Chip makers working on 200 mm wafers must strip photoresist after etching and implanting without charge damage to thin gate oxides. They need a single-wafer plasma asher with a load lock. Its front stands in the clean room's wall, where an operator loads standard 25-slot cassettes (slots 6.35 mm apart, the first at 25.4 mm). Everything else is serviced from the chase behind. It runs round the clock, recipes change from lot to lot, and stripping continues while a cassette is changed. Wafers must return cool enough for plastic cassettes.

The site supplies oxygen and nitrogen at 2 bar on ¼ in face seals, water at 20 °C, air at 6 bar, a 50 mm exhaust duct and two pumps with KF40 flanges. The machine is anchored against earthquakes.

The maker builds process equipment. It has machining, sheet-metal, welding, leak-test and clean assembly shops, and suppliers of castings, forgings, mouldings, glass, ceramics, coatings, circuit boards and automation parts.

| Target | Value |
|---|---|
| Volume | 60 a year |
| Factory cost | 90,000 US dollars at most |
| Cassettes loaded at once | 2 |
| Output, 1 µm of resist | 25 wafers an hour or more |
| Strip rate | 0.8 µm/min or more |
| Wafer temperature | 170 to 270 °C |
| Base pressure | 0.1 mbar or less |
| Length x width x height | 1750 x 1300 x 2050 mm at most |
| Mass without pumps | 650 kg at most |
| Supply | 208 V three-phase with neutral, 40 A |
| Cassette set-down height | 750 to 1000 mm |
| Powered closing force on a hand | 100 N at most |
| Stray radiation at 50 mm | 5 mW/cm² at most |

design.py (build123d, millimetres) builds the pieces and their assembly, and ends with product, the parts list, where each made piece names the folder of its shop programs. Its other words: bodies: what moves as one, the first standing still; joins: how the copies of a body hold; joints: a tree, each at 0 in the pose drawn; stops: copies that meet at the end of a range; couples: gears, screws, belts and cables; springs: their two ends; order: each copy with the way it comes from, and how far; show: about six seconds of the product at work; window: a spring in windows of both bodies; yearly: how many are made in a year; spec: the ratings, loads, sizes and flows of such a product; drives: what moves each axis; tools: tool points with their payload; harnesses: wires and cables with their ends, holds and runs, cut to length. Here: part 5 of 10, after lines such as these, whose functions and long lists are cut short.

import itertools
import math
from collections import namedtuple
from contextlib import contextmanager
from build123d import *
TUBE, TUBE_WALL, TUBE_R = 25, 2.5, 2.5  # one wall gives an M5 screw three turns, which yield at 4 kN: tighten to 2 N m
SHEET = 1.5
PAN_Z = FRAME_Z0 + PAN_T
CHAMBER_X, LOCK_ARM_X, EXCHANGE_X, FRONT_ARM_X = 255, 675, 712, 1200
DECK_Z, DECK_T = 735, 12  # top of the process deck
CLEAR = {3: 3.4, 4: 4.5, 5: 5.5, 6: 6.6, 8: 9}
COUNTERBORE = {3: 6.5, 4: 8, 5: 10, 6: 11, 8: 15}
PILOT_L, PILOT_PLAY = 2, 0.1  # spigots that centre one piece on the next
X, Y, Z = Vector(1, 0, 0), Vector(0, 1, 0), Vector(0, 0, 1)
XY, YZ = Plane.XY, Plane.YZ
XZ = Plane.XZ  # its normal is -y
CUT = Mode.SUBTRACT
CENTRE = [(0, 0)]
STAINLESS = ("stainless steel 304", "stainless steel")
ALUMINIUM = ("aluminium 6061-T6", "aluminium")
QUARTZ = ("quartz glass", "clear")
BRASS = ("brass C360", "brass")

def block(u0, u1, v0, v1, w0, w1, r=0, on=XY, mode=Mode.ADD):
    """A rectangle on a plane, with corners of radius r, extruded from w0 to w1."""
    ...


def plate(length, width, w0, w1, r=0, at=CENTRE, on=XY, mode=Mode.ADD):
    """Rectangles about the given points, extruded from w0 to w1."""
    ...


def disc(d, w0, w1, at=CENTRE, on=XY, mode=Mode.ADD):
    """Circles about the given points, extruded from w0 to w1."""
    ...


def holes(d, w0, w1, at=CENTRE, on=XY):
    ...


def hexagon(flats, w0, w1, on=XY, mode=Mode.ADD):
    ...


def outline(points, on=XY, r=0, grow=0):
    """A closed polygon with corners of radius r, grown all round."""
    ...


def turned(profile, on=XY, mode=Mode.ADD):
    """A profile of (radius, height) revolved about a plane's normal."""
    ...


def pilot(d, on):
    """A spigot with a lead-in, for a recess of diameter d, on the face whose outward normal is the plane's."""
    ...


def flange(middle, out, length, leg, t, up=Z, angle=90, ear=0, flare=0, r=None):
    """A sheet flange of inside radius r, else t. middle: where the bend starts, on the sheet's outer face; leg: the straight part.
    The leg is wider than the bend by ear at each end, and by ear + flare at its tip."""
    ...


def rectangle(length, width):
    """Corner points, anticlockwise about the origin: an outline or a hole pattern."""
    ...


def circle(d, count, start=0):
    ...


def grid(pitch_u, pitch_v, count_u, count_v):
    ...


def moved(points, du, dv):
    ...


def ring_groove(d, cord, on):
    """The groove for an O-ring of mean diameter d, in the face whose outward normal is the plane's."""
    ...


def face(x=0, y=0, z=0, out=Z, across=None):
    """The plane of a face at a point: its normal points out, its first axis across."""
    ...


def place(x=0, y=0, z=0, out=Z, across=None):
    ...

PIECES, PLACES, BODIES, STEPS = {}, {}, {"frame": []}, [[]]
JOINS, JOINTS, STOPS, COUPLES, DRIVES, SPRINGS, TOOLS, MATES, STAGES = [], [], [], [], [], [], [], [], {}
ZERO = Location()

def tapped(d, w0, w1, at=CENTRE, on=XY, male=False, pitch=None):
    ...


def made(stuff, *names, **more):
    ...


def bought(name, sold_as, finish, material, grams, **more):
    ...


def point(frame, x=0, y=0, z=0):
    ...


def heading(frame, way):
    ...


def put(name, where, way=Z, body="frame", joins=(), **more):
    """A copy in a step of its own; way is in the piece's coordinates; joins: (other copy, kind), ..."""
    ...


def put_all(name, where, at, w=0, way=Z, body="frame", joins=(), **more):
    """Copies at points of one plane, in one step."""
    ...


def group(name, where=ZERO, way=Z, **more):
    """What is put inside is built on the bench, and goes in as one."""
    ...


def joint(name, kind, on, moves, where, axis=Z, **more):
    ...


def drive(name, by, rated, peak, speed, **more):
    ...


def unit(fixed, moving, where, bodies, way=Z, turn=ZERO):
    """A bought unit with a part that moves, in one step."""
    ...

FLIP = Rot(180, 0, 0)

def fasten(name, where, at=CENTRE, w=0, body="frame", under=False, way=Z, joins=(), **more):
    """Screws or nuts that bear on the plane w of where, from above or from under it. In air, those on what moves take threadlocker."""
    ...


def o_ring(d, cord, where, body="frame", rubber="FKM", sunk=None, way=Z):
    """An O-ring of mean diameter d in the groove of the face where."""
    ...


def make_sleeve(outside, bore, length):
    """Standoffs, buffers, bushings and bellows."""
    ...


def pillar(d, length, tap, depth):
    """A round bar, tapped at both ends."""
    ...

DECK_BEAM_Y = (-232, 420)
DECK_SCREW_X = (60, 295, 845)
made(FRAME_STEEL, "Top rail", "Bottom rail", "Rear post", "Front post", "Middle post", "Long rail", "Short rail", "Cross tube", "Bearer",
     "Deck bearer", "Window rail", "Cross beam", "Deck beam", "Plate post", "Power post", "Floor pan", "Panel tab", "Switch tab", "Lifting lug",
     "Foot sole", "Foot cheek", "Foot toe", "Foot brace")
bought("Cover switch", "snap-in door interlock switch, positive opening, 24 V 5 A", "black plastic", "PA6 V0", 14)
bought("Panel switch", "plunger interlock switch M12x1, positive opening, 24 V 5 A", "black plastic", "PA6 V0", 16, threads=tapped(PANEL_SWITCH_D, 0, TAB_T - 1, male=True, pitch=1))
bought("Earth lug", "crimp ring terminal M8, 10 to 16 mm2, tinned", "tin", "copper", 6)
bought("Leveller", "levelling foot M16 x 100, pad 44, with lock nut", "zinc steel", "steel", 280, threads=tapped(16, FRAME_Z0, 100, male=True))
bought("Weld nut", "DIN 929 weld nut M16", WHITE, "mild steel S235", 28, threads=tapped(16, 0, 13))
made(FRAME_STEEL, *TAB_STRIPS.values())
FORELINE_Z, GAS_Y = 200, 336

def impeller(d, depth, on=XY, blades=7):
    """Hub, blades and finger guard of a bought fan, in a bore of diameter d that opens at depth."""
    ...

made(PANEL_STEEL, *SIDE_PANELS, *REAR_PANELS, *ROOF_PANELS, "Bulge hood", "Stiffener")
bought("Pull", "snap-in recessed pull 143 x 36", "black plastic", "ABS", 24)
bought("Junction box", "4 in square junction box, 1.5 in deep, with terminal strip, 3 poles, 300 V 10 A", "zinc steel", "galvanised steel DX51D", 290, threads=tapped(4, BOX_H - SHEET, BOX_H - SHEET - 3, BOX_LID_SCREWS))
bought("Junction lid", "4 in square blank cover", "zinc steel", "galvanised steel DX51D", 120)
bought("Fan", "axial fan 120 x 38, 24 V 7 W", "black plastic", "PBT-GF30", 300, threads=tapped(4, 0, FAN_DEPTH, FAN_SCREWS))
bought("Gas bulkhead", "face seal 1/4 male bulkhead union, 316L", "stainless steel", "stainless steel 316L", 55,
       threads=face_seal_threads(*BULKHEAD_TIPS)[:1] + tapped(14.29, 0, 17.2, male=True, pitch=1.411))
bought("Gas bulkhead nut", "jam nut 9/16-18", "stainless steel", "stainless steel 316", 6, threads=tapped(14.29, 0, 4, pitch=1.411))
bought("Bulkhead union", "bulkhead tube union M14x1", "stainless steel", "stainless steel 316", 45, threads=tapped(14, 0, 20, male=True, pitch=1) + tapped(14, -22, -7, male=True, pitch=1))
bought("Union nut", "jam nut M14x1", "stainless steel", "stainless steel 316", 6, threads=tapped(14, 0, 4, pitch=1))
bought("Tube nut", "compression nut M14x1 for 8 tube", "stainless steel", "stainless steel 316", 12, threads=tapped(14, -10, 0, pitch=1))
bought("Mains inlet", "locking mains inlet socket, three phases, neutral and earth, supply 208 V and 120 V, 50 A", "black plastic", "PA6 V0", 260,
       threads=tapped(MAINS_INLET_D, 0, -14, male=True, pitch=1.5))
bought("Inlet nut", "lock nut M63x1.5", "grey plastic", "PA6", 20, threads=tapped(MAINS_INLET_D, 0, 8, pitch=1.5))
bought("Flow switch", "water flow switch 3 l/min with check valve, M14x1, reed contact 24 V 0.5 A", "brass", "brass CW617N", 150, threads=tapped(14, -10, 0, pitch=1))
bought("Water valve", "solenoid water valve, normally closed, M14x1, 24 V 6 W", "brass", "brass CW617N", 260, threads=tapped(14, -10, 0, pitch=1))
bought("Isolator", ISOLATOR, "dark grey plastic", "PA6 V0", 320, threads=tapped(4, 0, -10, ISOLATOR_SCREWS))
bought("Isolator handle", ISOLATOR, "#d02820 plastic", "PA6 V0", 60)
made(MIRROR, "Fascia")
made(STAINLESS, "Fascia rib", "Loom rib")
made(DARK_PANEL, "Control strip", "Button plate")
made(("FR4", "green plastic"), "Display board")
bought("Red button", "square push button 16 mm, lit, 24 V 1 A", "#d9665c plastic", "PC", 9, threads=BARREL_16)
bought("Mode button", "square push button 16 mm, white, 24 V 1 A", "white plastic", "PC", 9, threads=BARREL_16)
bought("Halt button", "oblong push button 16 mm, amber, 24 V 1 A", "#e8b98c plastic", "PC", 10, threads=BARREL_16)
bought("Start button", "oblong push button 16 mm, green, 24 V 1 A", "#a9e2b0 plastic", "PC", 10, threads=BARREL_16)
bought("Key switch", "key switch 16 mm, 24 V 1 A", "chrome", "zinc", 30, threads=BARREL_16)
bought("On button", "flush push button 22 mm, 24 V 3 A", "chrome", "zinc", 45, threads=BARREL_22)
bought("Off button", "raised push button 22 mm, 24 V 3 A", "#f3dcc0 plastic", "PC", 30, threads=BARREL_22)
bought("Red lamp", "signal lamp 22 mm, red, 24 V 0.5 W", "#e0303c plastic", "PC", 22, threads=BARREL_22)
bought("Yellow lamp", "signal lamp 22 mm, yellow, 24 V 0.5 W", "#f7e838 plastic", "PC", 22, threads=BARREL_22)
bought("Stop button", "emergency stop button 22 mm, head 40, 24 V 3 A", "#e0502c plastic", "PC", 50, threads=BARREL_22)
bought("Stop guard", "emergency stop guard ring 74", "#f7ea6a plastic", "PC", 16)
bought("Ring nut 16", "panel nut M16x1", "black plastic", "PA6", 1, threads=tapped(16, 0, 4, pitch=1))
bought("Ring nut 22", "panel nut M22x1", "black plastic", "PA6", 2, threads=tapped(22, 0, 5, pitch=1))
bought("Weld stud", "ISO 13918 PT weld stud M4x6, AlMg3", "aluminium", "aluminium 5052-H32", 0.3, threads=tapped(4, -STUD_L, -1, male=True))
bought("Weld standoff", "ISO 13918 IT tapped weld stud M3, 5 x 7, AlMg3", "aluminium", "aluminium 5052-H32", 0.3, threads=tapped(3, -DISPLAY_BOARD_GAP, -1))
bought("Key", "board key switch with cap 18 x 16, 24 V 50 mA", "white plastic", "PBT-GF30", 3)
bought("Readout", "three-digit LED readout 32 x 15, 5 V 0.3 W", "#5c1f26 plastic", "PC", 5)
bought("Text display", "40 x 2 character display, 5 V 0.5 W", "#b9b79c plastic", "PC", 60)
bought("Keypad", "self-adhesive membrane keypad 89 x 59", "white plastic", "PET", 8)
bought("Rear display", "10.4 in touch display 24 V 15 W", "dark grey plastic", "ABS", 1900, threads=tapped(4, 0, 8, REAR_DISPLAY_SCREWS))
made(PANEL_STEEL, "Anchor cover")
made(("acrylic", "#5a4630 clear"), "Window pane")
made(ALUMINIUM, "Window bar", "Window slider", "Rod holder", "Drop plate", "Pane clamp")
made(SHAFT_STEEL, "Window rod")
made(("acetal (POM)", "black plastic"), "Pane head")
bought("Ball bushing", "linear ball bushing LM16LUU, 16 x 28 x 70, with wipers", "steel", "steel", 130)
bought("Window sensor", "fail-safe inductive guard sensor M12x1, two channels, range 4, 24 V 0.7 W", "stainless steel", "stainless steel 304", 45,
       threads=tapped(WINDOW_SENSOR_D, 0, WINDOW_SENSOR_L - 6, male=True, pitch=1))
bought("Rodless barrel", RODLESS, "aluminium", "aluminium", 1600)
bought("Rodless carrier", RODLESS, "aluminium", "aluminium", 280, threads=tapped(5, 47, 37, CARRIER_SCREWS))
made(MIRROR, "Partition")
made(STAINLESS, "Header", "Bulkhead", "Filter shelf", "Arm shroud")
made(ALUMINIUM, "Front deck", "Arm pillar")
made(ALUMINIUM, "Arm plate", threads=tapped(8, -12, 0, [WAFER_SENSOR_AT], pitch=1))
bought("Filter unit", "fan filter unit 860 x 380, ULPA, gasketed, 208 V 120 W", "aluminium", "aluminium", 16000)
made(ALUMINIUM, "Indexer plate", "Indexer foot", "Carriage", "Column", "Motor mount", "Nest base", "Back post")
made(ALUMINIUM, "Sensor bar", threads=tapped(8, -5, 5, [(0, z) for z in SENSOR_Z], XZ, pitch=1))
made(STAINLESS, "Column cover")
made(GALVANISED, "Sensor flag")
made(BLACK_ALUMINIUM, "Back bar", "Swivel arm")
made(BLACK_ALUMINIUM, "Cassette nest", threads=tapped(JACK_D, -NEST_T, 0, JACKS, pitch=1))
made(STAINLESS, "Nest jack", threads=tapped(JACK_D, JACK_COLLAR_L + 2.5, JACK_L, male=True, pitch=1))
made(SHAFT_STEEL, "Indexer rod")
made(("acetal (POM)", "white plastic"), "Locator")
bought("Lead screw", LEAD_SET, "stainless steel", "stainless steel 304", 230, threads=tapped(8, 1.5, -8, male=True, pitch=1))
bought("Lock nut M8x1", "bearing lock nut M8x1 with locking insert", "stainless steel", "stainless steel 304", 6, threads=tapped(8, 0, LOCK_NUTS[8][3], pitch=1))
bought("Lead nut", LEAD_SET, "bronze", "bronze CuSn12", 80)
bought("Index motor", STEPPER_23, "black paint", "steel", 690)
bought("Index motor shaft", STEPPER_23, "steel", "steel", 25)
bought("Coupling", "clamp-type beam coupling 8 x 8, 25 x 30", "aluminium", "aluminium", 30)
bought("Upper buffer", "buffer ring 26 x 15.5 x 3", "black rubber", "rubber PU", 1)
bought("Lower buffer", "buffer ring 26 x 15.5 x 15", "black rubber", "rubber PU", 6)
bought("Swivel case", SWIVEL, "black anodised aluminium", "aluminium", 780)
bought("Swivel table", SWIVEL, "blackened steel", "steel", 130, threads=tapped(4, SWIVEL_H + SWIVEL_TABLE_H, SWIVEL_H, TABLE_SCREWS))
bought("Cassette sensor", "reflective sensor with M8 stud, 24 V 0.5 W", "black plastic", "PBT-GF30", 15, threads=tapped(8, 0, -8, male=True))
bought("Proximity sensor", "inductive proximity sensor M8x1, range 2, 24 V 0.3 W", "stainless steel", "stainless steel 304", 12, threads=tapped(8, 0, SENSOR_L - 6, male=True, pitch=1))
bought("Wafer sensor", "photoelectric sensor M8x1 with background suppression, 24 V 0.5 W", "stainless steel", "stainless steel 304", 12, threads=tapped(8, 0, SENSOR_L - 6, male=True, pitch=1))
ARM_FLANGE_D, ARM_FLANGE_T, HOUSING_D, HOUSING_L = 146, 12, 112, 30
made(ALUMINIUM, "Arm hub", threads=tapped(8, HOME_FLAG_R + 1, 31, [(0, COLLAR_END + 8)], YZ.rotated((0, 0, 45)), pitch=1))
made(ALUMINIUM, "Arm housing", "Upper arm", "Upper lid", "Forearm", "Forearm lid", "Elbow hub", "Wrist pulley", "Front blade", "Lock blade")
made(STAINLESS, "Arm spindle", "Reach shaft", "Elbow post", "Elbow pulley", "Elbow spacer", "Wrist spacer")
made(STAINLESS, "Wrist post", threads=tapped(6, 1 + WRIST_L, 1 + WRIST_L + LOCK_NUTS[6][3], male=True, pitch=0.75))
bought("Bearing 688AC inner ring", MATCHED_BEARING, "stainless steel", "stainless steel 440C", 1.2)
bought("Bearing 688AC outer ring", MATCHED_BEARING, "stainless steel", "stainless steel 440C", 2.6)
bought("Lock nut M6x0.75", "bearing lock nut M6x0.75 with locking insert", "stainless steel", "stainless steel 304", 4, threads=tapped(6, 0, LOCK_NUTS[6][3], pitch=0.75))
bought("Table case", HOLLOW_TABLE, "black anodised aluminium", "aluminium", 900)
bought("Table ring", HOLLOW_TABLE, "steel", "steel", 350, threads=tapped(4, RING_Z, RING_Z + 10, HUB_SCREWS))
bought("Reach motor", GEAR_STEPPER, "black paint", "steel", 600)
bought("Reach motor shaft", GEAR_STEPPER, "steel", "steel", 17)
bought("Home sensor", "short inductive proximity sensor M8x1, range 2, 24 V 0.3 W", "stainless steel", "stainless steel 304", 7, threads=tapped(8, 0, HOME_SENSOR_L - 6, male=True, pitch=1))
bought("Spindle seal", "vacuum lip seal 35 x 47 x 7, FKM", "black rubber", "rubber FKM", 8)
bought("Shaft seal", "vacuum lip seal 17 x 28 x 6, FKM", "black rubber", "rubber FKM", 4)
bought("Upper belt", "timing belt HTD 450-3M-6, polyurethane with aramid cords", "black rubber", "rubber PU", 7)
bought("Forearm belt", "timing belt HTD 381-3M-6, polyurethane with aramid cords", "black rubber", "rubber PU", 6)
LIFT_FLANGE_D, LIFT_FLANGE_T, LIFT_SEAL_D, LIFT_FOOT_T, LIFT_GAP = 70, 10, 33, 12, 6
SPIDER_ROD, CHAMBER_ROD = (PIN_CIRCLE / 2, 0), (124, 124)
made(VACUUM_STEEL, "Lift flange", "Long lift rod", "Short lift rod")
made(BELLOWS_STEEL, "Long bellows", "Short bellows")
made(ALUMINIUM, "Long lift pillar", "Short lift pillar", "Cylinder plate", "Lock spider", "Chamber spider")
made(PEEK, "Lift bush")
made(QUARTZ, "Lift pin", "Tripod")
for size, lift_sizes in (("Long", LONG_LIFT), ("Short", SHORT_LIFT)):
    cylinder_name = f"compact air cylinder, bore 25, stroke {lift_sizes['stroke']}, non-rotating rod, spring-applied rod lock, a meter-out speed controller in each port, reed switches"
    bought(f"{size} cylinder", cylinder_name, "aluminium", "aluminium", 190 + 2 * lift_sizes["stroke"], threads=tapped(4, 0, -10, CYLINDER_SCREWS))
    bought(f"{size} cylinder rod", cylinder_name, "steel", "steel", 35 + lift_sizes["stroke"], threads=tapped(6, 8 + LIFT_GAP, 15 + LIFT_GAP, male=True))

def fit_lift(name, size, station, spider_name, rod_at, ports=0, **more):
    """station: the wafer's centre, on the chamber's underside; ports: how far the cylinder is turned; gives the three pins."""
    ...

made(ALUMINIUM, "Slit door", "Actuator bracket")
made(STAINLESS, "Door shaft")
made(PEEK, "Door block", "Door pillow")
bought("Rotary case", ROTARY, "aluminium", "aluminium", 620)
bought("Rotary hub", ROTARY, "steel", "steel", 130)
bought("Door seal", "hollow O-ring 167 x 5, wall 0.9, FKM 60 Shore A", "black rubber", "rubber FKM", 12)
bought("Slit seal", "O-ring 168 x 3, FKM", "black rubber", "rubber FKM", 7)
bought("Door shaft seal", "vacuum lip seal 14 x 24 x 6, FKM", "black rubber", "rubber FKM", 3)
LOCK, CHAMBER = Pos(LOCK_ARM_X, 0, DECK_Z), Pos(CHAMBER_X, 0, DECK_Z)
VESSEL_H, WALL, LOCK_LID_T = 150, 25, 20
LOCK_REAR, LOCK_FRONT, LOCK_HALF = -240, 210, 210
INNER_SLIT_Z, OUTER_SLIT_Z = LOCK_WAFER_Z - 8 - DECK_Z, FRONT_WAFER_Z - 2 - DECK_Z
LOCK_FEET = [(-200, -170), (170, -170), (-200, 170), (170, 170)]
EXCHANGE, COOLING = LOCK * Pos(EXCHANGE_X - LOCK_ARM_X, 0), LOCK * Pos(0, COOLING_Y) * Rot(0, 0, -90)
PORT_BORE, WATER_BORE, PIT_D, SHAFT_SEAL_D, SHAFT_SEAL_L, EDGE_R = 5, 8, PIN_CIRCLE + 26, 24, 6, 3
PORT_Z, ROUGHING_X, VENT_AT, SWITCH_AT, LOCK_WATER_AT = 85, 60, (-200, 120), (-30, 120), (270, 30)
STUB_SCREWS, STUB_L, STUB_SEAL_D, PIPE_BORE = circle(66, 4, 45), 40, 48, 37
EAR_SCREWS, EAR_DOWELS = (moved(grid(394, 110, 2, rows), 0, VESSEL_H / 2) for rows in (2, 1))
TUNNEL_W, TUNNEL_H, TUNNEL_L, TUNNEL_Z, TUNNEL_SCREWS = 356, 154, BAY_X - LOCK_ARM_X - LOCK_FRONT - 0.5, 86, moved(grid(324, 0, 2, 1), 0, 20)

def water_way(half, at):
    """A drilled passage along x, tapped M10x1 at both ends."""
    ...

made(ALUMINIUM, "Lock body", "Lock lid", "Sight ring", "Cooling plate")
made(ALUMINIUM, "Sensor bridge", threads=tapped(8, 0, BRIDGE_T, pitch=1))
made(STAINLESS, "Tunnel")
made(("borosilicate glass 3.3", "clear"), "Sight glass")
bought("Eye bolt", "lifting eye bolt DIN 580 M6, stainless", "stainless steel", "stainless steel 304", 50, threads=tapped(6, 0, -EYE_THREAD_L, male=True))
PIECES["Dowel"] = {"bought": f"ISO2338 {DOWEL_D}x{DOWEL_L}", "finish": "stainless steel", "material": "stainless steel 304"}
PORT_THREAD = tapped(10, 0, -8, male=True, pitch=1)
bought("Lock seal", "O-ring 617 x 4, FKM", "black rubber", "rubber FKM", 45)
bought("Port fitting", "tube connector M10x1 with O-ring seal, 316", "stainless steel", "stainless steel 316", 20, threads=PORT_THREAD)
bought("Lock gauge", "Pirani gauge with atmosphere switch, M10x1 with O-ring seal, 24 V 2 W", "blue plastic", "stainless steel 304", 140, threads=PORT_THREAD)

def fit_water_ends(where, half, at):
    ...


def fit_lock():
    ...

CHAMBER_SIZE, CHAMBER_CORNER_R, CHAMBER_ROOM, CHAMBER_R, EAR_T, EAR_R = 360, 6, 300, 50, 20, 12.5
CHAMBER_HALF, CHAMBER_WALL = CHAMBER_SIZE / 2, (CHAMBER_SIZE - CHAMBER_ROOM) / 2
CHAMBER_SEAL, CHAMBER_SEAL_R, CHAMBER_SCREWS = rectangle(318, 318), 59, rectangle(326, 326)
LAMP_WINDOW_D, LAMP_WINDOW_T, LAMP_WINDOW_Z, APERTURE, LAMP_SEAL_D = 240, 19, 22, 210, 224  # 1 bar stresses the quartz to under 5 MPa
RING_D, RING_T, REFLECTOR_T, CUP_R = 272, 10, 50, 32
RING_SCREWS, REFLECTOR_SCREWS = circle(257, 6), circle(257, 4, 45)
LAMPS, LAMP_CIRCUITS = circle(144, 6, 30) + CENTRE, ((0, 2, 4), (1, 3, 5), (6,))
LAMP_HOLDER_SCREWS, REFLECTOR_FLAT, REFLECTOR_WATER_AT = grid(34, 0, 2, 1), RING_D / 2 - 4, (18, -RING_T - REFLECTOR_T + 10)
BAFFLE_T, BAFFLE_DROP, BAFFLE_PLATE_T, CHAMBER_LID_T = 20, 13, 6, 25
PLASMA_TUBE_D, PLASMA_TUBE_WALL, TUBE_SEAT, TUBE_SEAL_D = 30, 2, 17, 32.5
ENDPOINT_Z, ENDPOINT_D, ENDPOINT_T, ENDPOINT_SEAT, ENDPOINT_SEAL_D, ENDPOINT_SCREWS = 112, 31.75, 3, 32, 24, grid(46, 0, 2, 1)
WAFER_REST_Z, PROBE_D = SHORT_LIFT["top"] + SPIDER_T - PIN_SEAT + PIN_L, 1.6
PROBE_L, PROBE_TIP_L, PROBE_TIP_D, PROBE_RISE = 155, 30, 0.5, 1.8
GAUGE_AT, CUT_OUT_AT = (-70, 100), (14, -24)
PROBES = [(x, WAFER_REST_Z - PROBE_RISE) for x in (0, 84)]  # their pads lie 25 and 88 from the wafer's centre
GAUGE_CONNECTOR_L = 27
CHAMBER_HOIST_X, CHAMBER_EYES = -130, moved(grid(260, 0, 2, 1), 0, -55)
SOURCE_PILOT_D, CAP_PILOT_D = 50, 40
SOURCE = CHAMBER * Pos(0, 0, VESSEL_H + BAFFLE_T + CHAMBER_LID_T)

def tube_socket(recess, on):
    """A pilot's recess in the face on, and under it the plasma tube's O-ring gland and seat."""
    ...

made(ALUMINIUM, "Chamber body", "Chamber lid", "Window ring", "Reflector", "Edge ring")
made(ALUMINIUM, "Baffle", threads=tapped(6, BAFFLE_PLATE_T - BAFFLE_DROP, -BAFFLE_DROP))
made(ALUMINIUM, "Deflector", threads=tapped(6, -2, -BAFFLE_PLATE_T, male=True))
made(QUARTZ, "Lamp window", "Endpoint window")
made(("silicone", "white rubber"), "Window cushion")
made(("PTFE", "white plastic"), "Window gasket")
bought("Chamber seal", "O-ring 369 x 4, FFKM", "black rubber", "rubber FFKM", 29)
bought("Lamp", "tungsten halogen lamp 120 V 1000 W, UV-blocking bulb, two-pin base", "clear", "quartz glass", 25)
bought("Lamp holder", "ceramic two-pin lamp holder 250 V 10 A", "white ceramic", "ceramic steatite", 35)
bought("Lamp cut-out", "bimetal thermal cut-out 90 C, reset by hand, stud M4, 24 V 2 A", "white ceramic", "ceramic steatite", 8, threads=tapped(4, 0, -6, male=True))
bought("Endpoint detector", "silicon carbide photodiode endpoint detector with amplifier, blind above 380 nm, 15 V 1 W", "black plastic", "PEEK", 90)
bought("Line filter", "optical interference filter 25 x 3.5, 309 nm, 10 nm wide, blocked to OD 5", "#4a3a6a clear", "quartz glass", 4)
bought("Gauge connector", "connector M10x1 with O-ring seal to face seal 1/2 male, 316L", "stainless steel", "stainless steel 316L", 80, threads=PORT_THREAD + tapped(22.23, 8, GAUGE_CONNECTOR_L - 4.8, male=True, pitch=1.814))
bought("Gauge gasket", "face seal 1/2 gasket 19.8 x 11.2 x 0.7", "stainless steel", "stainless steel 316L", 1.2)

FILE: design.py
bought("Manometer", "capacitance manometer 10 Torr, face seal 1/2 female, 15 V 1 W", "stainless steel", "stainless steel 316L", 450, threads=tapped(22.23, -14.2, 0, pitch=1.814))
bought("Thermocouple", f"type K wafer contact probe 1.6 x {PROBE_L}, tip 0.5 with pad, in a vacuum compression fitting M10x1 with O-ring seal", "stainless steel", "stainless steel 316", 35, threads=PORT_THREAD)
bought("Wafer", "silicon wafer 200 x 0.725", "#5d6470 chrome", "crystal silicon", 53, prop=True)


def fit_chamber():
    vessel = put("Chamber body", CHAMBER)
    put("Edge ring", CHAMBER, joins=[(vessel, "press")])
    o_ring(LAMP_SEAL_D, 4, CHAMBER * place(0, 0, LAMP_WINDOW_Z + LAMP_WINDOW_T, -Z), rubber="FFKM")
    put("Window gasket", CHAMBER * Pos(0, 0, LAMP_WINDOW_Z + LAMP_WINDOW_T), -Z)
    put("Lamp window", CHAMBER * Pos(0, 0, LAMP_WINDOW_Z), -Z)
    put("Window cushion", CHAMBER * Pos(0, 0, LAMP_WINDOW_Z - 1), -Z)
    put("Window ring", CHAMBER, -Z)
    fasten("Cap screw M5x16", CHAMBER, RING_SCREWS, -4.5, under=True)
    low = -RING_T - REFLECTOR_T
    with group("lamp house", way=-Z):
        put("Reflector", CHAMBER)
        holders = put_all("Lamp holder", CHAMBER, LAMPS, low, -Z)
        fasten("Button screw M3x12", CHAMBER, [spot for at in LAMPS for spot in moved(LAMP_HOLDER_SCREWS, *at)], low - 5, under=True)
        JOINS.extend([lamp, holder, "press"] for lamp, holder in zip(put_all("Lamp", CHAMBER, LAMPS, low), holders))  # spring contacts grip the lamp's two pins
        put("Lamp cut-out", CHAMBER * place(*CUT_OUT_AT, low, -Z))
        fit_water_ends(CHAMBER, REFLECTOR_FLAT, REFLECTOR_WATER_AT)
    fasten("Cap screw M5x70", CHAMBER, REFLECTOR_SCREWS, low, under=True)
    pins = fit_lift("chamber lift", "Short", CHAMBER, "Chamber spider", CHAMBER_ROD)
    wafer = put("Wafer", CHAMBER * Pos(0, 0, WAFER_REST_Z), Z, "chamber lift", [(pin, "rests") for pin in pins])
    MATES.append([wafer, "wafer 200"])
    put("Chamber seal", CHAMBER * Pos(0, 0, VESSEL_H))
    put("Baffle", CHAMBER * Pos(0, 0, VESSEL_H))
    put("Deflector", CHAMBER * Pos(0, 0, VESSEL_H + BAFFLE_PLATE_T - BAFFLE_DROP))
    put("Chamber seal", CHAMBER * Pos(0, 0, VESSEL_H + BAFFLE_T))
    put("Chamber lid", SOURCE)
    fasten("Cap screw M8x60", SOURCE, CHAMBER_SCREWS)
    put_all("Eye bolt", SOURCE, CHAMBER_EYES)
    rear = CHAMBER * place(-CHAMBER_HALF, 0, ENDPOINT_Z, -X)
    o_ring(ENDPOINT_SEAL_D, 2, rear * Pos(0, 0, -ENDPOINT_T), rubber="FFKM")
    put("Endpoint window", rear * Pos(0, 0, -ENDPOINT_T))
    with group("endpoint detector", rear):
        put("Endpoint detector", rear)
        put("Line filter", rear, -Z)
    fasten("Button screw M4x14", rear, ENDPOINT_SCREWS, 6)
    put("Slit seal", CHAMBER * place(CHAMBER_HALF, 0, INNER_SLIT_Z, X))


def fit_chamber_gauges():
    side = CHAMBER * place(0, -CHAMBER_HALF, 0, -Y)
    put("Gauge connector", side * Pos(*GAUGE_AT))
    put("Gauge gasket", side * Pos(*GAUGE_AT, GAUGE_CONNECTOR_L))
    put("Manometer", side * Pos(*GAUGE_AT, GAUGE_CONNECTOR_L + GASKET_T))
    put_all("Thermocouple", side, PROBES)

# ================================================================ microwave source; the origin is on the tube's axis, on the chamber's lid
GUIDE_W, GUIDE_H, GUIDE_WALL, QUARTER_WAVE = 86.4, 43.2, 2, 43.4  # WR340 at 2450 MHz
TRAP_D, TRAP_L, TRAP_FLANGE_T, TRAP_BORE, TRAP_ROOM_D, TRAP_ROOM_L, TRAP_GAP = 130, 59.7, 12.7, 33, 68.6, 28, 9.5
TRAP_SLOT_W, TRAP_SLOT_L = 3, 15
TRAP_SCREWS, APPLICATOR_SCREWS, CAP_SCREWS = rectangle(44, 88), rectangle(108, 40), circle(48, 4, 45)
APPLICATOR_W, APPLICATOR_H, APPLICATOR_IN, APPLICATOR_OUT = 130, 80, 60, 85
PASSAGE_R = 8.5  # the guide's corners are round inside the milled applicator
GUIDE_Z = TRAP_L + APPLICATOR_H / 2
GUIDE_TOP = GUIDE_H / 2 + GUIDE_WALL
GUIDE_SCREWS, APPLICATOR_WATER_AT = rectangle(110, 62), (-34, TRAP_L + APPLICATOR_H - 9)
SLEEVE_L, GAS_CAP_L = 60, 32
AIR_JET, AIR_VENTS = place(-APPLICATOR_W / 2, 0, GUIDE_Z, -X), grid(9, 9, 3, 3)  # air cools the tube, and leaves by holes too fine for the microwaves
GLOW_PORT, PLASMA_SENSOR_L = place(-APPLICATOR_W / 2, 34, GUIDE_Z, -X), 36  # a sensor sees the discharge itself here, where the lamps' light does not reach
GUIDE_L, GUIDE_FLANGE_T, GUIDE_END_T = 346, 10, 6
TUNER_Y, TUNER_T, STAND_AT, MAGNETRON_Y, PAD_T = -190, 12, (62, -205), -378, 10
STUBS = moved(grid(0, QUARTER_WAVE, 1, 3), 0, TUNER_Y)
FEED_THROUGH_W, FEED_THROUGH_H, FEED_THROUGH_Z, BOOT_WALL = 32, 20, 92, 3
MAGNETRON_SCREWS, MAGNETRON_TERMINALS = rectangle(114, 70), moved(grid(14, 0, 2, 1), 0, FEED_THROUGH_Z)
SHORT_TRAVEL, NUT_SEAT_D, KEEPER_SCREWS = 10, 24, grid(40, 0, 2, 1)
PLUNGER_L = APPLICATOR_OUT - SHORT_TRAVEL - QUARTER_WAVE


def make_trap_core():
    top = TRAP_FLANGE_T + TRAP_ROOM_L - TRAP_GAP
    with BuildPart() as part:
        disc(TRAP_D, 0, TRAP_FLANGE_T - PILOT_L)
        pilot(SOURCE_PILOT_D, face(out=-Z))
        pilot(TRAP_ROOM_D, XY.offset(TRAP_FLANGE_T - PILOT_L))
        disc(40, 0, top)
        holes(TRAP_BORE, -PILOT_L, top)
        plate(44, TRAP_SLOT_W, top - TRAP_SLOT_L, top, mode=CUT)
        plate(TRAP_SLOT_W, 44, top - TRAP_SLOT_L, top, mode=CUT)
        holes(CLEAR[6], 0, TRAP_FLANGE_T, TRAP_SCREWS)
    return part.part


def make_trap_shell():
    roof = TRAP_FLANGE_T + TRAP_ROOM_L
    with BuildPart() as part:
        disc(TRAP_D, TRAP_FLANGE_T - PILOT_L, TRAP_L)
        pilot(SOURCE_PILOT_D, XY.offset(TRAP_L))
        holes(TRAP_ROOM_D, 0, roof)
        holes(TRAP_BORE, roof, TRAP_L + PILOT_L)
        holes(CLEAR[6], 0, TRAP_L, TRAP_SCREWS)
        holes(COUNTERBORE[6], 49, TRAP_L, TRAP_SCREWS)
        holes(6, TRAP_L - 14, TRAP_L, APPLICATOR_SCREWS)
    return part.part


def make_applicator():
    ends = moved(GUIDE_SCREWS, 0, GUIDE_Z)
    with BuildPart() as part:
        block(-APPLICATOR_W / 2, APPLICATOR_W / 2, -APPLICATOR_IN, APPLICATOR_OUT, TRAP_L, TRAP_L + APPLICATOR_H)
        plate(GUIDE_W, GUIDE_H, -APPLICATOR_OUT, APPLICATOR_IN, PASSAGE_R, [(0, GUIDE_Z)], XZ, CUT)
        holes(TRAP_BORE, TRAP_L, TRAP_L + APPLICATOR_H)
        for z in (TRAP_L, TRAP_L + APPLICATOR_H - PILOT_L):
            holes(SOURCE_PILOT_D, z, z + PILOT_L)
        for port in (AIR_JET, GLOW_PORT):
            holes(10, -10, 0, on=Plane(port))
            holes(PORT_BORE, -APPLICATOR_W / 2, 0, on=Plane(port))
        holes(4, -APPLICATOR_W, -APPLICATOR_W / 2, AIR_VENTS, Plane(AIR_JET))
        holes(CLEAR[6], TRAP_L, TRAP_L + APPLICATOR_H, APPLICATOR_SCREWS)
        holes(6, APPLICATOR_IN - 14, APPLICATOR_IN, ends, XZ)
        holes(6, -APPLICATOR_OUT, 14 - APPLICATOR_OUT, ends, XZ)
        water_way(APPLICATOR_W / 2, APPLICATOR_WATER_AT)
    return part.part


def make_cutoff_sleeve():
    with BuildPart() as part:
        turned([(0, 0), (TRAP_D / 2, 0), (TRAP_D / 2, 10), (30, 10), (30, SLEEVE_L), (0, SLEEVE_L)])
        pilot(SOURCE_PILOT_D, face(out=-Z))
        pilot(CAP_PILOT_D, XY.offset(SLEEVE_L))
        holes(TRAP_BORE, -PILOT_L, SLEEVE_L - 3)
        holes(PLASMA_TUBE_D + 0.4, 0, SLEEVE_L + PILOT_L)
        holes(CLEAR[6], 0, 10, APPLICATOR_SCREWS)
        holes(4, SLEEVE_L - 13, SLEEVE_L, CAP_SCREWS)
    return part.part


def make_gas_cap():
    with BuildPart() as part:
        disc(60, 0, GAS_CAP_L)
        tube_socket(CAP_PILOT_D, face(out=-Z))
        holes(5, 0, GAS_CAP_L)
        holes(10, GAS_CAP_L - 10, GAS_CAP_L)
        holes(CLEAR[4], 0, GAS_CAP_L, CAP_SCREWS)
    return part.part


def make_plasma_tube():
    return make_sleeve(PLASMA_TUBE_D, PLASMA_TUBE_D - 2 * PLASMA_TUBE_WALL, TRAP_L + APPLICATOR_H + SLEEVE_L + 2 * TUBE_SEAT - 0.5)


def make_plasma_sensor():
    with BuildPart() as part:
        hexagon(14, 0, 7)
        turned([(0, -8), (5, -8), (5, 0), (6.5, 0), (6.5, PLASMA_SENSOR_L - 6), (3, PLASMA_SENSOR_L), (0, PLASMA_SENSOR_L)])
    return part.part


def make_waveguide():
    with BuildPart() as part:
        plate(GUIDE_W + 2 * GUIDE_WALL, 2 * GUIDE_TOP, APPLICATOR_IN, APPLICATOR_IN + GUIDE_L, on=XZ)
        plate(GUIDE_W, GUIDE_H, APPLICATOR_IN, APPLICATOR_IN + GUIDE_L, on=XZ, mode=CUT)
        holes(13, 0, GUIDE_TOP, STUBS)
        holes(22, 0, GUIDE_TOP, [(0, MAGNETRON_Y)])
    return part.part


def make_guide_flange():
    with BuildPart() as part:
        plate(APPLICATOR_W, APPLICATOR_H, 0, GUIDE_FLANGE_T, 4)
        plate(GUIDE_W + 2 * GUIDE_WALL + 0.2, 2 * GUIDE_TOP + 0.2, 0, GUIDE_FLANGE_T, mode=CUT)
        holes(CLEAR[6], 0, GUIDE_FLANGE_T, GUIDE_SCREWS)
    return part.part


def make_guide_end():
    """A plug, brazed into the guide's far end."""
    with BuildPart() as part:
        plate(GUIDE_W - 0.2, GUIDE_H - 0.2, 0, GUIDE_END_T)
    return part.part


def make_tuner_bar():
    with BuildPart() as part:
        plate(30, 2 * QUARTER_WAVE + 40, 0, TUNER_T, 3)
        holes(12, 0, TUNER_T, moved(STUBS, 0, -TUNER_Y))
    return part.part


def make_tuning_stub():
    """z = 0 is the tuner bar's top."""
    with BuildPart() as part:
        turned([(0, -34), (5, -34), (6, -33), (6, 10), (5, 10), (5, 13), (10, 13), (10, 23), (9, 24), (0, 24)])
    return part.part


def make_magnetron_pad():
    with BuildPart() as part:
        plate(130, 90, 0, PAD_T, 4)
        holes(22, 0, PAD_T)
        holes(5, 0, PAD_T, MAGNETRON_SCREWS)
    return part.part


def make_guide_saddle():
    with BuildPart() as part:
        block(-STAND_AT[0] - 40, 12, -15, 15, -6, 0, 3)
        holes(CLEAR[6], -6, 0)
    return part.part


def make_guide_stand():
    return pillar(20, VESSEL_H + BAFFLE_T + CHAMBER_LID_T + GUIDE_Z - GUIDE_TOP - 6, 6, 18)


def make_magnetron():
    with BuildPart() as part:
        plate(128, 86, 0, 3, 4)
        plate(96, 80, 3, 72, 3)
        plate(72, 5, -48, 48, 0, moved(grid(0, 9, 1, 6), 0, 37), YZ, CUT)  # between the cooling fins
        disc(44, 3, 72)
        plate(72, 72, 72, 112, 4)
        plate(FEED_THROUGH_W, FEED_THROUGH_H, -48, -36, 6, [(0, FEED_THROUGH_Z)], YZ)  # feed-through capacitors
        disc(7, -58, -48, MAGNETRON_TERMINALS, YZ)
        disc(16, -PAD_T - GUIDE_WALL - 26, 0)
        disc(16, 40, 47, [(0, 37)], XZ)  # thermal cut-out
        block(48, 74, -29, 29, 8, 68, 3)  # its fan
        holes(54, 48, 74, [(0, 38)], YZ)
        impeller(54, 26, face(48, 0, 38, X), 5)
        holes(CLEAR[5], 0, 3, MAGNETRON_SCREWS)
    return part.part


def make_terminal_boot():
    """Covers the cathode's terminals, which stand at 4 kV."""
    at = [(0, FEED_THROUGH_Z)]
    with BuildPart() as part:
        plate(FEED_THROUGH_W + 2 * BOOT_WALL, FEED_THROUGH_H + 2 * BOOT_WALL, -66, -37, 6 + BOOT_WALL, at, YZ)
        fillet(part.faces().sort_by(Axis.X)[0].edges(), BOOT_WALL)
        plate(FEED_THROUGH_W - 0.5, FEED_THROUGH_H - 0.5, -60, -37, 6, at, YZ, CUT)
        holes(6, -66, -60, MAGNETRON_TERMINALS, YZ)
    return part.part


def make_short_plunger():
    with BuildPart() as part:
        plate(GUIDE_W - 0.2, GUIDE_H - 0.2, -PLUNGER_L, 0, PASSAGE_R)
        holes(8, -18, 0)
    return part.part


def make_short_cap():
    with BuildPart() as part:
        plate(APPLICATOR_W, APPLICATOR_H, 0, GUIDE_FLANGE_T, 4)
        holes(CLEAR[8], 0, GUIDE_FLANGE_T)
        holes(NUT_SEAT_D, GUIDE_FLANGE_T - 4, GUIDE_FLANGE_T)
        holes(CLEAR[6], 0, GUIDE_FLANGE_T, GUIDE_SCREWS)
        holes(4, 0, GUIDE_FLANGE_T, KEEPER_SCREWS)
    return part.part


def make_short_nut():
    with BuildPart() as part:
        turned([(4, -4), (11.95, -4), (11.95, -0.05), (7, -0.05), (7, 3.5), (14, 3.5), (14, 15), (4, 15)])
    return part.part


def make_nut_keeper():
    with BuildPart() as part:
        plate(52, 30, 0, 3, 3)
        block(-7.2, 7.2, -30, 7.2, 0, 3, 7.1, mode=CUT)
        holes(CLEAR[4], 0, 3, KEEPER_SCREWS)
    return part.part


made(ALUMINIUM, "Trap core", "Trap shell", "Applicator", "Cutoff sleeve", "Gas cap", "Guide flange", "Guide end", "Magnetron pad", "Guide saddle",
     "Guide stand", "Short cap")
made(("aluminium 6063-T6", "aluminium"), "Waveguide")
made(ALUMINIUM, "Tuner bar", threads=tapped(12, TUNER_T, 0, moved(STUBS, 0, -TUNER_Y), pitch=1))
made(BRASS, "Tuning stub", threads=tapped(12, 10, -34, male=True, pitch=1))
made(BRASS, "Short nut", threads=tapped(8, 15, -4))
made(BRASS, "Short plunger", threads=tapped(8, 0, -18))
made(STAINLESS, "Nut keeper")
made(QUARTZ, "Plasma tube")
bought("Magnetron", "air-cooled magnetron 2450 MHz, 1.2 kW, 4 kV, with fan and thermal cut-out", "zinc steel", "steel", 1700)
bought("Terminal boot", "push-on insulating boot for a magnetron's feed-through, silicone", "red rubber", "silicone", 14)
bought("Plasma sensor", "photodiode light sensor with amplifier, M10x1, 15 V 0.3 W", "stainless steel", "stainless steel 304", 30, threads=PORT_THREAD)
PIECES["Short rod"] = {"bought": "ROD M8x68"}


def fit_source():
    put("Plasma tube", SOURCE * Pos(0, 0, -TUBE_SEAT))
    o_ring(TUBE_SEAL_D, 3, SOURCE, rubber="FFKM", sunk=PILOT_L + 1.9)
    put("Trap core", SOURCE)
    put("Trap shell", SOURCE)
    fasten("Cap screw M6x60", SOURCE, TRAP_SCREWS, 49)
    put("Applicator", SOURCE)
    sleeve = SOURCE * Pos(0, 0, TRAP_L + APPLICATOR_H)
    put("Cutoff sleeve", sleeve)
    fasten("Cap screw M6x100", sleeve, APPLICATOR_SCREWS, 10)
    cap = sleeve * Pos(0, 0, SLEEVE_L)
    o_ring(TUBE_SEAL_D, 3, cap, rubber="FFKM", sunk=-PILOT_L - 1.9)
    put("Gas cap", cap)
    fasten("Cap screw M4x40", cap, CAP_SCREWS, GAS_CAP_L)
    put("Gas filter", cap * Pos(0, 0, GAS_CAP_L))
    put("Port fitting", SOURCE * AIR_JET)
    put("Plasma sensor", SOURCE * GLOW_PORT)
    fit_water_ends(SOURCE, APPLICATOR_W / 2, APPLICATOR_WATER_AT)
    fit_short(SOURCE * place(0, APPLICATOR_OUT, GUIDE_Z, Y, -X))
    axis = SOURCE * Pos(0, 0, GUIDE_Z)
    mouth = axis * place(0, -APPLICATOR_IN, 0, -Y)
    with group("waveguide", path=[[0, -20, 0], [0, 0, 500]]):
        guide = put("Waveguide", axis)
        for name, where, way in (("Guide flange", mouth, -Z), ("Guide end", mouth * Pos(0, 0, GUIDE_L - GUIDE_END_T), Z), ("Tuner bar", axis * Pos(0, TUNER_Y, GUIDE_TOP), Z),
                                 ("Magnetron pad", axis * Pos(0, MAGNETRON_Y, GUIDE_TOP), Z), ("Guide saddle", axis * Pos(*STAND_AT, -GUIDE_TOP), -Z)):
            put(name, where, way, joins=[(guide, "braze")])
    fasten("Cap screw M6x20", mouth, GUIDE_SCREWS, GUIDE_FLANGE_T)
    fasten("Cap screw M6x20", axis, [STAND_AT], -GUIDE_TOP)
    for k, at in enumerate(STUBS):
        name, where = f"stub {k + 1}", axis * Pos(*at, GUIDE_TOP + TUNER_T)
        with group(name):
            put("Tuning stub", where, body=name)
            nut = fasten("Thin nut M12x1", where, body=name, way=-Z)  # slackened before the stub is turned, and run down again after; here it rides along
        joint(name, "screw", "frame", name, where, pitch=1, range=[0, 35 * 360], comes_out=True, holds_by=[*nut, "Tuner bar-1"])
    pad = axis * Pos(0, MAGNETRON_Y, GUIDE_TOP + PAD_T)
    magnetron = put("Magnetron", pad)
    fasten("Cap screw M5x14", pad, MAGNETRON_SCREWS, 3)
    put("Terminal boot", pad, -X, joins=[(magnetron, "press")], travel=40)


def fit_short(where):
    """The sliding short: a captive knurled nut draws the plunger's rod, which is threadlocked in the plunger and the dome nut."""
    plunger = put("Short plunger", where * Pos(0, 0, -SHORT_TRAVEL), body="short")
    rod = put("Short rod", where * Pos(0, 0, 68 - 15 - SHORT_TRAVEL), body="short")
    cap = put("Short cap", where)
    outside = where * Pos(0, 0, GUIDE_FLANGE_T)
    fasten("Cap screw M6x20", outside, GUIDE_SCREWS)
    nut = put("Short nut", outside, body="short nut")
    put("Nut keeper", outside, Y)
    fasten("Button screw M4x12", outside, KEEPER_SCREWS, 3)
    stop = fasten("Dome nut M8", outside, CENTRE, 15 + SHORT_TRAVEL, "short")
    turns = SHORT_TRAVEL / 1.25 * 360
    joint("short nut", "hinge", "frame", "short nut", outside, range=[-turns, turns])
    joint("short", "slide", "frame", "short", where, range=[-SHORT_TRAVEL, SHORT_TRAVEL])
    COUPLES.append({"follows": "short", "drive": "short nut", "ratio": -1.25 / 360, "between": [rod, nut]})
    STOPS.extend([{"joint": "short", "at": SHORT_TRAVEL, "between": [plunger, cap]}, {"joint": "short", "at": -SHORT_TRAVEL, "between": [*stop, nut]}])


# ================================================================ pump lines and process deck
KF_D, KF_RECESS, KF_RIM, KF_GAP, KF_LEG, PIPE_D = 55, 41.2, 3, 3.9, 65, 40  # KF40
KF_SLOPE = math.tan(math.radians(15))
WELD_FLANGE_L, THROTTLE_L, VALVE_STROKE, PIPE_BEND_R, OUTLET_X = 20, 60, 20, 100, -20
VALVE_REACH = STUB_L + KF_GAP + KF_LEG
FORELINE_Y = (CHAMBER_HALF + VALVE_REACH, -LOCK_HALF - VALVE_REACH)
FORELINE_X = (CHAMBER_X, LOCK_ARM_X + ROUGHING_X)
VALVE_FOOT_Z = DECK_Z + PORT_Z - KF_LEG
FORELINE_TOP = (VALVE_FOOT_Z - 2 * KF_GAP - THROTTLE_L, VALVE_FOOT_Z - KF_GAP)
# A bellows on each line takes up 4 in height and 2 sideways; the foot at the bend bears the 150 N with which vacuum pulls on it
FLEX_L, FLEX_D, FLEX_FOLDS, FLEX_PITCH = 100, 52, 12, 5
PIPE_FEET = [[(x, y) for x in (50, top - PIPE_BEND_R - 20)] for top, y in zip(FORELINE_X, FORELINE_Y)]
PIPE_FOOT_T, PIPE_FOOT_SCREWS = 2, moved(grid(0, 64, 1, 2), 18, 0)
DECK_X0, DECK_X1, DECK_Y0, DECK_Y1 = 40, 900, -246, 450
DECK_TUBE_AT = (190, DECK_BEAM_Y[1] - TUBE / 2 - 2.2)  # the isolation valve's air tube comes down beside the beam
DECK_SCREWS = [(x, y) for x in DECK_SCREW_X for y in DECK_BEAM_Y]
LOCK_SENSOR_BOX_AT, DECK_EARTH_AT = (560, -130), (90, 390)


def kf_end(on, length):
    """A KF40 flange whose face is the plane on, with its neck behind it."""
    back = KF_RIM + (KF_D - PIPE_D) / 2 * KF_SLOPE
    turned([(KF_RECESS / 2, 0), (KF_D / 2, 0), (KF_D / 2, -KF_RIM), (PIPE_D / 2, -back), (PIPE_D / 2, -length), (PIPE_BORE / 2, -length),
            (PIPE_BORE / 2, -2.5), (KF_RECESS / 2, -2.5)], on)


def make_pump_stub():
    with BuildPart() as part:
        kf_end(XY.offset(STUB_L), STUB_L)
        disc(80, 0, 10)
        holes(PIPE_BORE, 0, 10)
        ring_groove(STUB_SEAL_D, 3, face(out=-Z))
        holes(CLEAR[5], 0, 10, STUB_SCREWS)
    return part.part


def make_weld_flange():
    with BuildPart() as part:
        kf_end(XY, WELD_FLANGE_L)
    return part.part


def make_flex_flange():
    """The folds are drawn full"""
    r, crest = PIPE_D / 2, FLEX_D / 2
    folds = [(radius, -WELD_FLANGE_L - 8 - FLEX_PITCH * (k + share)) for k in range(FLEX_FOLDS) for radius, share in ((r, 0), (crest, 0.15), (crest, 0.5), (r, 0.65))]
    with BuildPart() as part:
        kf_end(XY, WELD_FLANGE_L)
        turned([(PIPE_BORE / 2, -WELD_FLANGE_L), (r, -WELD_FLANGE_L), *folds, (r, -FLEX_L), (PIPE_BORE / 2, -FLEX_L)])
    return part.part


def foreline_run(k):
    """From the outlet's flange along x, then up."""
    run, rise = FORELINE_X[k] - OUTLET_X - WELD_FLANGE_L, FORELINE_TOP[k] - FLEX_L - FORELINE_Z
    return [(0, 0, 0), (run, 0, 0), (run, 0, rise)]


def foreline(k):
    with BuildPart() as part:
        with BuildLine() as path:
            FilletPolyline(*foreline_run(k), radius=PIPE_BEND_R)
        with BuildSketch(YZ):
            Circle(PIPE_D / 2)
            Circle(PIPE_BORE / 2, mode=CUT)
        sweep(path=path.line)
    return part.part


def make_chamber_foreline():
    return foreline(0)


def make_lock_foreline():
    return foreline(1)


def make_pipe_foot():
    height, t = FORELINE_Z - PAN_Z, PIPE_FOOT_T
    with BuildPart() as part:
        block(2 * t, 30, -42, 42, 0, t)
        flange((2 * t, 0, 0), -X, 84, height - 8 - 2 * t, t)
        holes(PIPE_D, 0, t, [(0, height)], YZ)
        holes(6.5, 0, t, PIPE_FOOT_SCREWS)
    return part.part


def pipe_foot_screws(k):
    return [spot for at in PIPE_FEET[k] for spot in moved(PIPE_FOOT_SCREWS, *at)]


def make_kf_ring():
    h = KF_GAP / 2
    with BuildPart() as part:
        turned([(19.5, -h - 2), (20.5, -h - 2), (20.5, -h), (26, -h), (26, h), (20.5, h), (20.5, h + 2), (19.5, h + 2)])
    return part.part

def make_kf_jaw(wing_nut):
    flank = lambda r: KF_GAP / 2 + KF_RIM + (KF_D / 2 - r) * KF_SLOPE
    half = [(29.75, flank(29.75)), (22, flank(22)), (22, 9), (33, 9)]
    with BuildPart() as part:
        revolve(outline(half + [(r, -z) for r, z in half[::-1]], XZ), Axis.Z, 180)
        plate(12, 8, -7, 7, 0, [(-37, 4), (37, 4)])
        if wing_nut:
            disc(9, -24, -8, [(38, 0)], XZ)
            block(36.5, 39.5, 18, 32, -12, 12)
    return part.part


def make_angle_valve():
    """The ports look along +x and -z."""
    with BuildPart() as part:
        plate(60, 60, -32, 45, 5)
        disc(58, 45, 95)
        disc(36, 95, 120)  # cylinder of the soft-start stage
        holes(50, -25, 30)
        holes(PIPE_BORE, -32, 0)
        holes(PIPE_BORE, 0, 30, on=YZ)
        holes(10.1, 30, 60 + VALVE_STROKE)
        kf_end(face(0, 0, -KF_LEG, -Z), KF_LEG - 32)
        kf_end(face(KF_LEG, 0, 0, X), KF_LEG - 30)
    return part.part


def make_valve_poppet():
    with BuildPart() as part:
        turned([(0, -25), (22, -25), (22, -19), (5, -19), (5, 60), (0, 60)])
    return part.part


def make_throttle_body():
    with BuildPart() as part:
        plate(60, 60, -14, 14, 5)
        disc(20, -48, -30, on=YZ)
        plate(42, 42, -120, -48, 4, on=YZ)
        holes(PIPE_BORE, -14, 14)
        holes(6.1, -70, 26, on=YZ)
        for way in (Z, -Z):
            kf_end(face(*(way * THROTTLE_L / 2), way), THROTTLE_L / 2 - 14)
    return part.part


def make_throttle_flap():
    with BuildPart() as part:
        disc(6, -70, 26, on=YZ)
        disc(PIPE_BORE - 0.3, -1, 1, on=XZ)
    return part.part


def make_process_deck():
    low = -DECK_T
    with BuildPart() as part:
        block(DECK_X0, DECK_X1, DECK_Y0, DECK_Y1, low, 0, 8)
        holes(RING_D + 6, low, 0, [(CHAMBER_X, 0)])
        plate(RING_D + 50, 24, low, 0, 6, [(CHAMBER_X, REFLECTOR_WATER_AT[0])], mode=CUT)
        holes(ARM_FLANGE_D + 24, low, 0, [(LOCK_ARM_X, 0)])
        block(LOCK_ARM_X, EXCHANGE_X + SPIDER_ROD[0], -30, 30, low, 0, mode=CUT)
        for station, rod in ((EXCHANGE, SPIDER_ROD), (COOLING, SPIDER_ROD), (CHAMBER, CHAMBER_ROD)):
            plate(LIFT_FLANGE_D + 6, LIFT_FLANGE_D + 6, low, 0, 16, [tuple(point(station, *rod)[:2])], mode=CUT)
        block(CHAMBER_X - 128, CHAMBER_X + 52, FORELINE_Y[0] - 50, FORELINE_Y[0] + 50, low, 0, 12, mode=CUT)
        block(GAS_X - STICK_PITCH - 18, GAS_X + 30, GAS_Y - 16, GAS_LEADS_Y + 31, low, 0, 12, mode=CUT)
        holes(5, low, 0, moved(GAS_BOX_SCREWS, GAS_X, GAS_Y))
        holes(8, low, 0, [DECK_EARTH_AT])
        holes(25, low, 0, [DECK_TUBE_AT])
        holes(4, low, 0, moved(SENSOR_BOX_SCREWS, *LOCK_SENSOR_BOX_AT))
        holes(CLEAR[8], low, 0, moved(CHAMBER_SCREWS, CHAMBER_X, 0) + moved(LOCK_FEET, LOCK_ARM_X, 0))
        holes(CLEAR[6], low, 0, moved([STAND_AT], CHAMBER_X, 0) + DECK_SCREWS)
    return part.part


made(("aluminium tooling plate", "aluminium"), "Process deck")
made(("stainless steel 304L", "stainless steel"), "Pump stub", "Weld flange", "Chamber foreline", "Lock foreline", "Pipe foot")
KF_CLAMP, ANGLE_VALVE = "KF40 hinged clamp with wing nut", "KF40 angle valve with air cylinder and soft-start stage, bellows-sealed, spring to close"
THROTTLE = "KF40 throttle valve with geared stepper motor, 24 V 10 W"
bought("KF ring", "KF40 centring ring with FKM O-ring", "stainless steel", "stainless steel 304", 16)
bought("Flex flange", "KF40 flange with formed bellows and weld end for 40 tube, 100 long", "stainless steel", "stainless steel 304L", 130)
bought("KF jaw", KF_CLAMP, "aluminium", "aluminium", 45)
bought("KF latch jaw", KF_CLAMP, "aluminium", "aluminium", 65)
bought("Angle valve", ANGLE_VALVE, "aluminium", "aluminium", 1000)
bought("Valve poppet", ANGLE_VALVE, "stainless steel", "stainless steel 316L", 130)
bought("Throttle body", THROTTLE, "stainless steel", "stainless steel 316L", 1400)
bought("Throttle flap", THROTTLE, "stainless steel", "stainless steel 316L", 40)


def fit_kf_clamp(where, flanges, from_below=0):
    """where: on the first flange's face; from_below: how far under it the jaws are brought in."""
    for name, angle in (("KF jaw", 180), ("KF latch jaw", 0)):
        jaw = where * Pos(0, 0, KF_GAP / 2) * Rot(0, 0, angle)
        way = {"path": [heading(jaw, Y * 50), [0, 0, -from_below], heading(jaw, Y * 1400)]} if from_below else {"travel": 70}
        put(name, jaw, Y, joins=[(one, "clamp") for one in flanges], **way)


def fit_pump_valve(name, port):
    """A stub on the wall's port, and an angle valve whose other flange looks down."""
    with group(f"{name} stub", port):
        stub = put("Pump stub", port)
        o_ring(STUB_SEAL_D, 3, port * FLIP)
    fasten("Cap screw M5x20", port, STUB_SCREWS, 10)
    put("KF ring", port * Pos(0, 0, STUB_L + KF_GAP / 2))
    where = place(*point(port, z=VALVE_REACH), Z, Vector(heading(port, -Z)))
    valve = unit("Angle valve", "Valve poppet", where, ("frame", name), -X)
    fit_kf_clamp(port * Pos(0, 0, STUB_L), [stub, valve[0]])
    joint(name, "slide", "frame", name, where, range=[0, VALVE_STROKE])
    STOPS.extend({"joint": name, "at": end, "between": valve[::-1]} for end in (0, VALVE_STROKE))
    drive(name, valve, 400, 700, 40)
    return valve[0]


def fit_process_module():
    tops = []
    for k, name in enumerate(("Chamber foreline", "Lock foreline")):
        top = Pos(FORELINE_X[k], FORELINE_Y[k], FORELINE_TOP[k])
        with group(name.lower(), path=[[0, 0, 10], [46, 0, 0], [0, 0, 1900]]):
            pipe = put(name, Pos(OUTLET_X + WELD_FLANGE_L, FORELINE_Y[k], FORELINE_Z))
            outlet = put("Weld flange", place(OUTLET_X, FORELINE_Y[k], FORELINE_Z, -X), joins=[(pipe, "weld")])
            tops.append((top, put("Flex flange", top, joins=[(pipe, "weld")])))
            put_all("Pipe foot", ZERO, PIPE_FEET[k], PAN_Z, -Z, joins=[(pipe, "weld")])
        fasten("Button screw M5x10", ZERO, pipe_foot_screws(k), PAN_Z + PIPE_FOOT_T)
        put("KF ring", top * Pos(0, 0, KF_GAP / 2))
        MATES.append([outlet, "KF40 flange", [OUTLET_X, FORELINE_Y[k], FORELINE_Z], [-1, 0, 0]])
    fit_gas_inlets()
    with group("process deck"):
        put("Process deck", Pos(0, 0, DECK_Z))
        put("Earth lug", place(*DECK_EARTH_AT, DECK_Z, Z, -X))
        fasten("Cap screw M8x12", ZERO, [DECK_EARTH_AT], DECK_Z + SHEET)
        with group("vessels"):
            fit_lock()
            with group("chamber", way=-X):
                fit_chamber()
            fasten("Cap screw M8x35", CHAMBER * place(out=X), EAR_SCREWS, CHAMBER_HALF - EAR_T, under=True)
            fit_chamber_gauges()
            roughing = fit_pump_valve("roughing valve", LOCK * place(ROUGHING_X, -LOCK_HALF, PORT_Z, -Y))
            isolation = fit_pump_valve("isolation valve", CHAMBER * place(0, CHAMBER_HALF, PORT_Z, Y, -X))
            inlet = Pos(CHAMBER_X, FORELINE_Y[0], VALVE_FOOT_Z - KF_GAP)
            put("KF ring", inlet * Pos(0, 0, KF_GAP / 2), -Z)
            throttle = unit("Throttle body", "Throttle flap", inlet * Pos(0, 0, -THROTTLE_L / 2), ("frame", "throttle"), -Z)
            fit_kf_clamp(inlet * Rot(0, 0, 90), [isolation, throttle[0]])
            joint("throttle", "hinge", "frame", "throttle", inlet * Pos(0, 0, -THROTTLE_L / 2), X, range=[0, 90])
            drive("throttle", throttle, 0.5, 0.8, 90)
        fasten("Cap screw M8x25", LOCK, LOCK_FEET, -DECK_T, under=True)
        fasten("Cap screw M8x25", CHAMBER, CHAMBER_SCREWS, -DECK_T, under=True)
        put("Guide stand", CHAMBER * Pos(*STAND_AT))
        fasten("Cap screw M6x25", CHAMBER, [STAND_AT], -DECK_T, under=True)
        fit_source()
        fit_sensor_box(place(*LOCK_SENSOR_BOX_AT, DECK_Z - DECK_T, -Z))
        fit_gas_box()
    fasten("Cap screw M5x20", ZERO, DECK_SCREWS[2:3], DECK_Z, path=[[0, 0, 60], [0, -900, 0]])  # under the waveguide
    fasten("Cap screw M5x20", ZERO, DECK_SCREWS[:2] + DECK_SCREWS[3:], DECK_Z, path=[[0, 0, 1400]])
    for (top, weld_flange), valve, drop in zip(tops, (throttle[0], roughing), (240, 0)):
        fit_kf_clamp(top * Rot(0, 0, 90), [weld_flange, valve], drop)
    mouth = LOCK * place(LOCK_FRONT, 0, TUNNEL_Z, X)
    put("Tunnel", mouth, path=[[150, 0, 0], [0, 0, 1400]])
    fasten("Button screw M4x8", mouth, TUNNEL_SCREWS, SHEET)


# ================================================================ gas box; it stands on the deck, and the gas flows upward in two sticks and down in the third, the vent's
GAS_TUBE_D, GAS_TUBE_WALL, GAS_BEND_R = 6, 0.7, 14  # metric tube on 1/4 face seal glands
GASKET_T, GLAND_L = 0.7, 28  # face seal 1/4
JOINT_L = GASKET_T + GLAND_L  # from a male tip to the gland's weld
STICK_PITCH, STICK_W, FLOW_L, GAS_VALVE_L, CONNECTOR_L, GAS_FILTER_L = 55, 12.7, 124, 70, 23, 75
TEE = STICK_PITCH / 2
GAS_X = LOCK_ARM_X + VENT_AT[0] - STICK_PITCH  # the nitrogen stick; oxygen lies behind it, the lock's vent before it
GAS = place(GAS_X, GAS_Y - STICK_W, DECK_Z, Y, -X)  # the inside of the back wall
GAS_BOX_W, GAS_BOX_H, GAS_BOX_DEPTH, GAS_BOX_T = 190, 770, 124, 2
GAS_BOX_SCREWS, GAS_DOOR_SCREWS = moved(rectangle(166, 56), 0, 60), [(v, GAS_BOX_DEPTH - 12) for v in (240, 660)]
GAS_TIE_V, GAS_TIE_W = range(145, 600, 140), 88  # slots for the loom's ties, in the wall toward the lock
GAS_LEADS_Y, EXHAUST_D, VENT_DROP, PROCESS_LINE_RISE = 398, 50, 30, 60
EXHAUST = GAS * place(-45, GAS_BOX_H, 70, Y)
GAS_FILTER = SOURCE * Pos(0, 0, TRAP_L + APPLICATOR_H + SLEEVE_L + GAS_CAP_L)
# Heights over the deck
VENT_VALVE_V = VENT_AT[1] + VENT_DROP + JOINT_L + GAS_VALVE_L / 2
